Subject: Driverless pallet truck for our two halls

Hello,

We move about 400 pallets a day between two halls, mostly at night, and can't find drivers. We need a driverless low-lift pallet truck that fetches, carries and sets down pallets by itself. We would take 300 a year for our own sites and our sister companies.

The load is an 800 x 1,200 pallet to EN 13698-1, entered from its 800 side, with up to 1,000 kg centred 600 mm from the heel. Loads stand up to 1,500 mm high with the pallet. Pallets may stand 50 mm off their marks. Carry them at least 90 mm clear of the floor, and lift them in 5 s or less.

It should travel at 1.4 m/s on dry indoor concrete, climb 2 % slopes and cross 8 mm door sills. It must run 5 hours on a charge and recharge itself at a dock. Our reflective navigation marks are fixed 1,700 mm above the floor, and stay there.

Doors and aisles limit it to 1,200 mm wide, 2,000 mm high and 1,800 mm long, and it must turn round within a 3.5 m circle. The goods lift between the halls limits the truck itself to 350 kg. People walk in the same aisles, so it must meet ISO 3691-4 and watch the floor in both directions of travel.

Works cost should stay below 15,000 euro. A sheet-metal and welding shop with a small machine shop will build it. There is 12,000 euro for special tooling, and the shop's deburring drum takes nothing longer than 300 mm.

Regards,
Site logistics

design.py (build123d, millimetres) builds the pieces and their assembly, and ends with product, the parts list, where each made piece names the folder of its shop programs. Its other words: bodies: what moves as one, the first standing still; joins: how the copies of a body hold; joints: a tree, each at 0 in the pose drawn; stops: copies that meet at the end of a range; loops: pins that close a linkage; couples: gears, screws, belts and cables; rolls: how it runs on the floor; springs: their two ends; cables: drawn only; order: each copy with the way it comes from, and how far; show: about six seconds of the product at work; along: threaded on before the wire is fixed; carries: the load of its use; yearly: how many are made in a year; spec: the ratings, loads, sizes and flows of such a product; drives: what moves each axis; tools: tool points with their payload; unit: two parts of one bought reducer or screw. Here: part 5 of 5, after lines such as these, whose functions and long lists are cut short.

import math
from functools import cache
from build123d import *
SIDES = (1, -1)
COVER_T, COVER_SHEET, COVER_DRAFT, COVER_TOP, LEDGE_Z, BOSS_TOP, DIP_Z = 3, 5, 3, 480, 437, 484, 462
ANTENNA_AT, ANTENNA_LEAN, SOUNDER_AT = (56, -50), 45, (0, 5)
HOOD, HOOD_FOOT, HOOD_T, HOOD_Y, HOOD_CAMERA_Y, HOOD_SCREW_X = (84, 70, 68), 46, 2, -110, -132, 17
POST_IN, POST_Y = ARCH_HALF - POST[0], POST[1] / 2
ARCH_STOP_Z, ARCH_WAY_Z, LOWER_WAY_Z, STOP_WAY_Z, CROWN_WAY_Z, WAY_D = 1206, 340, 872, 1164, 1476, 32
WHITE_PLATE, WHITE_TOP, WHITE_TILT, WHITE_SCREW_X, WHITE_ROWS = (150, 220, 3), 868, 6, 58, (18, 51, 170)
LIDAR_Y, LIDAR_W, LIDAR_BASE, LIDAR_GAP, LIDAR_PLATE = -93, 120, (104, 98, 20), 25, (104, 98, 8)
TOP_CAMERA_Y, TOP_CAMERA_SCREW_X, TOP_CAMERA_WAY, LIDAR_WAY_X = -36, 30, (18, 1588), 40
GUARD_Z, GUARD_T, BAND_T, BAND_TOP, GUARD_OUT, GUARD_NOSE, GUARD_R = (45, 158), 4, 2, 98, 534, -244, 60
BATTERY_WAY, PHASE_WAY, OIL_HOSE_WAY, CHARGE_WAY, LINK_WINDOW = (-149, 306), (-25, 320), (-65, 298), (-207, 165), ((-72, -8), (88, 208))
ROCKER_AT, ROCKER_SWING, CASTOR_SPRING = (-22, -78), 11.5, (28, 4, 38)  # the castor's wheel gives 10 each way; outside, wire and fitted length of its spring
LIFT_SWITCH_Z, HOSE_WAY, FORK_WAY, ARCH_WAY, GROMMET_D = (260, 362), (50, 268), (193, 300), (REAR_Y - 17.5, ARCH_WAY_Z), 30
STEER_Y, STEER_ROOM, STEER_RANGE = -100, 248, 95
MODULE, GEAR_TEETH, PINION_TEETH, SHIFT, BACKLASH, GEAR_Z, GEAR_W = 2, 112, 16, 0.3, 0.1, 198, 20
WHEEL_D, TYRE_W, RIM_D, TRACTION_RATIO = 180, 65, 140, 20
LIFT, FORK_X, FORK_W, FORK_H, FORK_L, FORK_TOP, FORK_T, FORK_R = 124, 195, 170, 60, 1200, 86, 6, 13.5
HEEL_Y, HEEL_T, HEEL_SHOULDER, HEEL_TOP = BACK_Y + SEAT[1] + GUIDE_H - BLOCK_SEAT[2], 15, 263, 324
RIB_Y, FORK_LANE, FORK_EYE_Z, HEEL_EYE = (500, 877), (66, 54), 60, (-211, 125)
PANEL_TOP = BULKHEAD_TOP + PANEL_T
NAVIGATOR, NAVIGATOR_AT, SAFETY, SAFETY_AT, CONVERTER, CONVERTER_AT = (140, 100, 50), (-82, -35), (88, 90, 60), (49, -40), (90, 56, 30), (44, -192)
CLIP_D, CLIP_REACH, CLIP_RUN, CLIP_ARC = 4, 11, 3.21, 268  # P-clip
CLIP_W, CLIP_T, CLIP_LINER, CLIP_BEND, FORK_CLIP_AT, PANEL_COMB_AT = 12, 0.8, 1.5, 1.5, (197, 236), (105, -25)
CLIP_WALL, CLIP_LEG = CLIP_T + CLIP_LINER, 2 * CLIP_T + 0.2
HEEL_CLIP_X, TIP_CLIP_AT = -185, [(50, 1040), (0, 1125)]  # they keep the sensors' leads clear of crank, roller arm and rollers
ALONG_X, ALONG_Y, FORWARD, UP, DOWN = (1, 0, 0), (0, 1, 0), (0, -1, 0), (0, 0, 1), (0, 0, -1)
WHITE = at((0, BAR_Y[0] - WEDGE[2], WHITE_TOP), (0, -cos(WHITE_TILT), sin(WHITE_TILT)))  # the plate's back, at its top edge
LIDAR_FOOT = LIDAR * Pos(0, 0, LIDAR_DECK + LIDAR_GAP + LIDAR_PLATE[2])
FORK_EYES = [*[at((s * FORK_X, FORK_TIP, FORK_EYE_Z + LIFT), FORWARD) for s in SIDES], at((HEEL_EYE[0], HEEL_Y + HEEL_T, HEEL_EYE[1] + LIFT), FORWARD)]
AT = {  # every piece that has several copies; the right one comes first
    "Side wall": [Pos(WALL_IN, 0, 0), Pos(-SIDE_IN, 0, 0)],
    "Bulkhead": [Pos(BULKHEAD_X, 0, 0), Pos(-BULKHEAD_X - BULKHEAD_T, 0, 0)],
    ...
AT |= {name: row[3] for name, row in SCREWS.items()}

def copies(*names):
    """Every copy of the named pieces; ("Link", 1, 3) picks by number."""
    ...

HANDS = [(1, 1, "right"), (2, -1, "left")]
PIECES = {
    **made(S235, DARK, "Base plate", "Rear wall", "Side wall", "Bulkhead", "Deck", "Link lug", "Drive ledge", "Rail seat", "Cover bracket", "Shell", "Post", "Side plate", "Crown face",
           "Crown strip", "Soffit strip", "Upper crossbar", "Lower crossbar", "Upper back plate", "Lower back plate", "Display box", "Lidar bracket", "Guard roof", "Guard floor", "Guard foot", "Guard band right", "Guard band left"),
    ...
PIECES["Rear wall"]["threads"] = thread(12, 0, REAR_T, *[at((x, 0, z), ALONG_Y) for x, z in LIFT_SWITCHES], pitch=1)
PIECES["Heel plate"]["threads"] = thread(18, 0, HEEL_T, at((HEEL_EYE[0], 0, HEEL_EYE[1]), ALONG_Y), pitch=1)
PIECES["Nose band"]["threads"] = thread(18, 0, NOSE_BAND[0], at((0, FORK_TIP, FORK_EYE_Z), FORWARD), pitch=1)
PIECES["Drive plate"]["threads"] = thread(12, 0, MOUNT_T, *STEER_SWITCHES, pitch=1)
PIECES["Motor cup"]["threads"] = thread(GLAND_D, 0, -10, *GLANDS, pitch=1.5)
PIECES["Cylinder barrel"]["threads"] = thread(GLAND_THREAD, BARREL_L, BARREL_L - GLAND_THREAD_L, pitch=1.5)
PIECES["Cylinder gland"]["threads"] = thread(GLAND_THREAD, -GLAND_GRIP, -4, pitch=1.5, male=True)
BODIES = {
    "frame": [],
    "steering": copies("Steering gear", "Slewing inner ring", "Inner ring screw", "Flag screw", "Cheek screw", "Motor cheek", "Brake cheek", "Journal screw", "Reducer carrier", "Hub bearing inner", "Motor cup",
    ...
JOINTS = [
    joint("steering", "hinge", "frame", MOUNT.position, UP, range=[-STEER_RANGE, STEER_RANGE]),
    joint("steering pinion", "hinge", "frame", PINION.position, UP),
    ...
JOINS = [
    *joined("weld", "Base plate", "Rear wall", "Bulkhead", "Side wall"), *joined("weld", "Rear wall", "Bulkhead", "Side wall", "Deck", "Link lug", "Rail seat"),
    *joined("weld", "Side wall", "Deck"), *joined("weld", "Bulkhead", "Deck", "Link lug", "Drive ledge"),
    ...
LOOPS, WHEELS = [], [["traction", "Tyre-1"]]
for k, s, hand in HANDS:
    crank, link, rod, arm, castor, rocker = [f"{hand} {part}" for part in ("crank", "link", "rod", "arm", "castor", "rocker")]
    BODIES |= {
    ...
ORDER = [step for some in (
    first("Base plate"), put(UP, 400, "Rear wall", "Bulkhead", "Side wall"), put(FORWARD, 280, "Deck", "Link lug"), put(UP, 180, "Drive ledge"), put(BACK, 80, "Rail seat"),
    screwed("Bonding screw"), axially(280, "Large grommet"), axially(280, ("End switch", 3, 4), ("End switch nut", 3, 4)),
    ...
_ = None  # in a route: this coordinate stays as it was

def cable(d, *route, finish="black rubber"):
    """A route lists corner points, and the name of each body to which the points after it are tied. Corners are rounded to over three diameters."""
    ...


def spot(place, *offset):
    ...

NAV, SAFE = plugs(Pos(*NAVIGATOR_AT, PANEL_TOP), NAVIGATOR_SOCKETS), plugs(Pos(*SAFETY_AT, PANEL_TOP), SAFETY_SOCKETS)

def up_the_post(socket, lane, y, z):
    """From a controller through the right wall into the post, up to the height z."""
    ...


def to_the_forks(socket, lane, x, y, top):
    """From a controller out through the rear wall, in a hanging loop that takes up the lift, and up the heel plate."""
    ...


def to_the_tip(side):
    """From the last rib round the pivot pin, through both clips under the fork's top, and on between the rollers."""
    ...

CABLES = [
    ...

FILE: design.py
    cable(5, *up_the_post(NAV[9], 11, 32, LOWER_WAY_Z - 4), (0, 22, _), (_, _, 790), spot(WHITE, 0, 60 - WHITE_ROWS[2], -18), spot(WHITE, 0, 22 - WHITE_ROWS[2], -18)),
    cable(5, *up_the_post(NAV[10], 12, 7.5, 1300), (_, 20, 1400), (_, _, 1468), (200, _, 1562), (LIDAR_WAY_X, POST_Y, 1585), (_, _, 1641), spot(LIDAR_FOOT, 25, LIDAR_W / 2 + 14, 30)),
    cable(5, *up_the_post(NAV[11], 13, 42.5, 1300), (_, 30, 1400), (_, _, 1468), (200, _, 1562), (TOP_CAMERA_WAY[0], _, TOP_CAMERA_WAY[1]), (_, LIDAR_Y + TOP_CAMERA_Y + 13, _)),
    cable(5, NAV[12], (_, HOOD_CAMERA_Y, _), (_, _, 438), (0, _, _), (_, _, BOSS_TOP + HOOD_T)),
    *[cable(3, (NAVIGATOR_AT[0] + 20 * s, -76, PANEL_TOP + NAVIGATOR[2]), (_, _, 440), (s * ANTENNA_AT[0], ANTENNA_AT[1], _), (_, _, COVER_TOP - 12)) for s in SIDES],
    *[cable(4, *to_the_forks(NAV[12 + k], 13 + k, s * FORK_CLIP_AT[0], HEEL_Y - CLIP_D / 2 - CLIP_WALL, 385), (s * (FORK_X + FORK_LANE[0]), _, _), (_, _, FORK_LANE[1] + LIFT),
            *to_the_tip(s), spot(FORK_EYES[k - 1], 0, 0, 56)) for k, s, hand in HANDS],
    cable(4, *to_the_forks(NAV[15], 16, HEEL_CLIP_X, HEEL_Y - CLIP_D / 2 - CLIP_WALL, 385), (-213, 84, _), (_, _, 310), (HEEL_EYE[0], 62, 285), (_, _, HEEL_EYE[1] + LIFT), spot(FORK_EYES[2], 0, 0, 36)),
    cable(12, spot(AT["Oil elbow"][0], 0, 30, 18), (_, _, HOSE_WAY[1]), (_, -45, 272), (125, OIL_HOSE_WAY[0] + 6, OIL_HOSE_WAY[1]), (spot(AT["Oil elbow"][1], 0, 30, 18)[0], -80, _),
          spot(AT["Oil elbow"][1], 0, 30, 18)),
]

product = {
    "name": "Driverless low-lift pallet truck",
    "yearly": 300,
    "pieces": PIECES,
    "bodies": BODIES,
    "joins": JOINS,
    "joints": JOINTS,
    "loops": LOOPS,
    "stops": [{"joint": "lift", "at": 0, "between": ["Ram-1", "Cylinder gland-1"]}, {"joint": "lift", "at": -LIFT, "between": ["Ram-1", "Cylinder foot-1"]},
              *[{"joint": f"{hand} rocker", "at": way * ROCKER_SWING, "between": [f"Castor rocker-{k}", f"Castor fork-{k}"]} for k, _, hand in HANDS for way in SIDES]],
    "couples": [{"follows": "steering pinion", "drive": "steering", "ratio": -GEAR_TEETH / PINION_TEETH, "between": ["Steering pinion-1", "Steering gear-1"]},
                {"follows": "encoder pinion", "drive": "steering", "ratio": -GEAR_TEETH / PINION_TEETH, "between": ["Encoder pinion-1", "Steering gear-1"]},
                {"follows": "rotor", "drive": "traction", "ratio": TRACTION_RATIO, "between": ["Reducer disc-1", "Reducer ring-1"], "unit": True},
                *[{"follows": f"disc {k}", "drive": "rotor", "ratio": -1, "between": [f"Reducer disc-{k}", "Reducer cam-1"], "unit": True} for k, _, _ in HANDS]],
    "springs": [{"copy": f"Castor spring-{k}", "from": [f"{hand} rocker", spot(p, 0, 0, 0)], "to": [f"{hand} castor", spot(p, 0, 0, CASTOR_SPRING[2])]} for (k, _, hand), p in zip(HANDS, AT["Castor spring"])],
    "rolls": {"along": FORWARD, "wheels": WHEELS, "driven_by": "traction"},
    "drives": [{"joint": "traction", "by": ["Traction stator-1", "Traction rotor-1"], "rated": 54, "peak": 144, "speed": 900, "brake": True},
               {"joint": "steering", "by": ["Steering gearhead-1", "Steering shaft-1"], "rated": 113, "peak": 339, "speed": 90},
               {"joint": "lift", "by": ["Cylinder barrel-1", "Ram-1"], "rated": 14000, "peak": 14300, "speed": 31}],  # oil only raises the forks; their weight lowers them
    "tools": [{"on": "Fork-1", "at": [0, HEEL_Y + HEEL_T + FORK_L / 2, FORK_TOP + LIFT], "payload_kg": 1000}],  # both forks share it
    "carries": [{"on": copies("Fork"), "newtons": 9810}],
    "cables": CABLES,
    "order": ORDER,
    "show": [{"move": {"lift": -LIFT}, "seconds": 1}, {"move": {"traction": -360}, "seconds": 1.2}, {"light": True, "move": {"lift": 0}, "seconds": 1.2}, {"move": {"traction": 360}, "seconds": 1.6},
             {"move": {"steering": STEER_RANGE}, "seconds": 0.6}, {"move": {"steering": 0}, "seconds": 0.6}],
    "spec": {"size": [2 * GUARD_OUT, None, None], "grams": 305000, "volts": 24, "watts": 2400, "run_hours": 5, "loads": [{"in": "Cylinder barrel-1", "bar": 110}]},
}
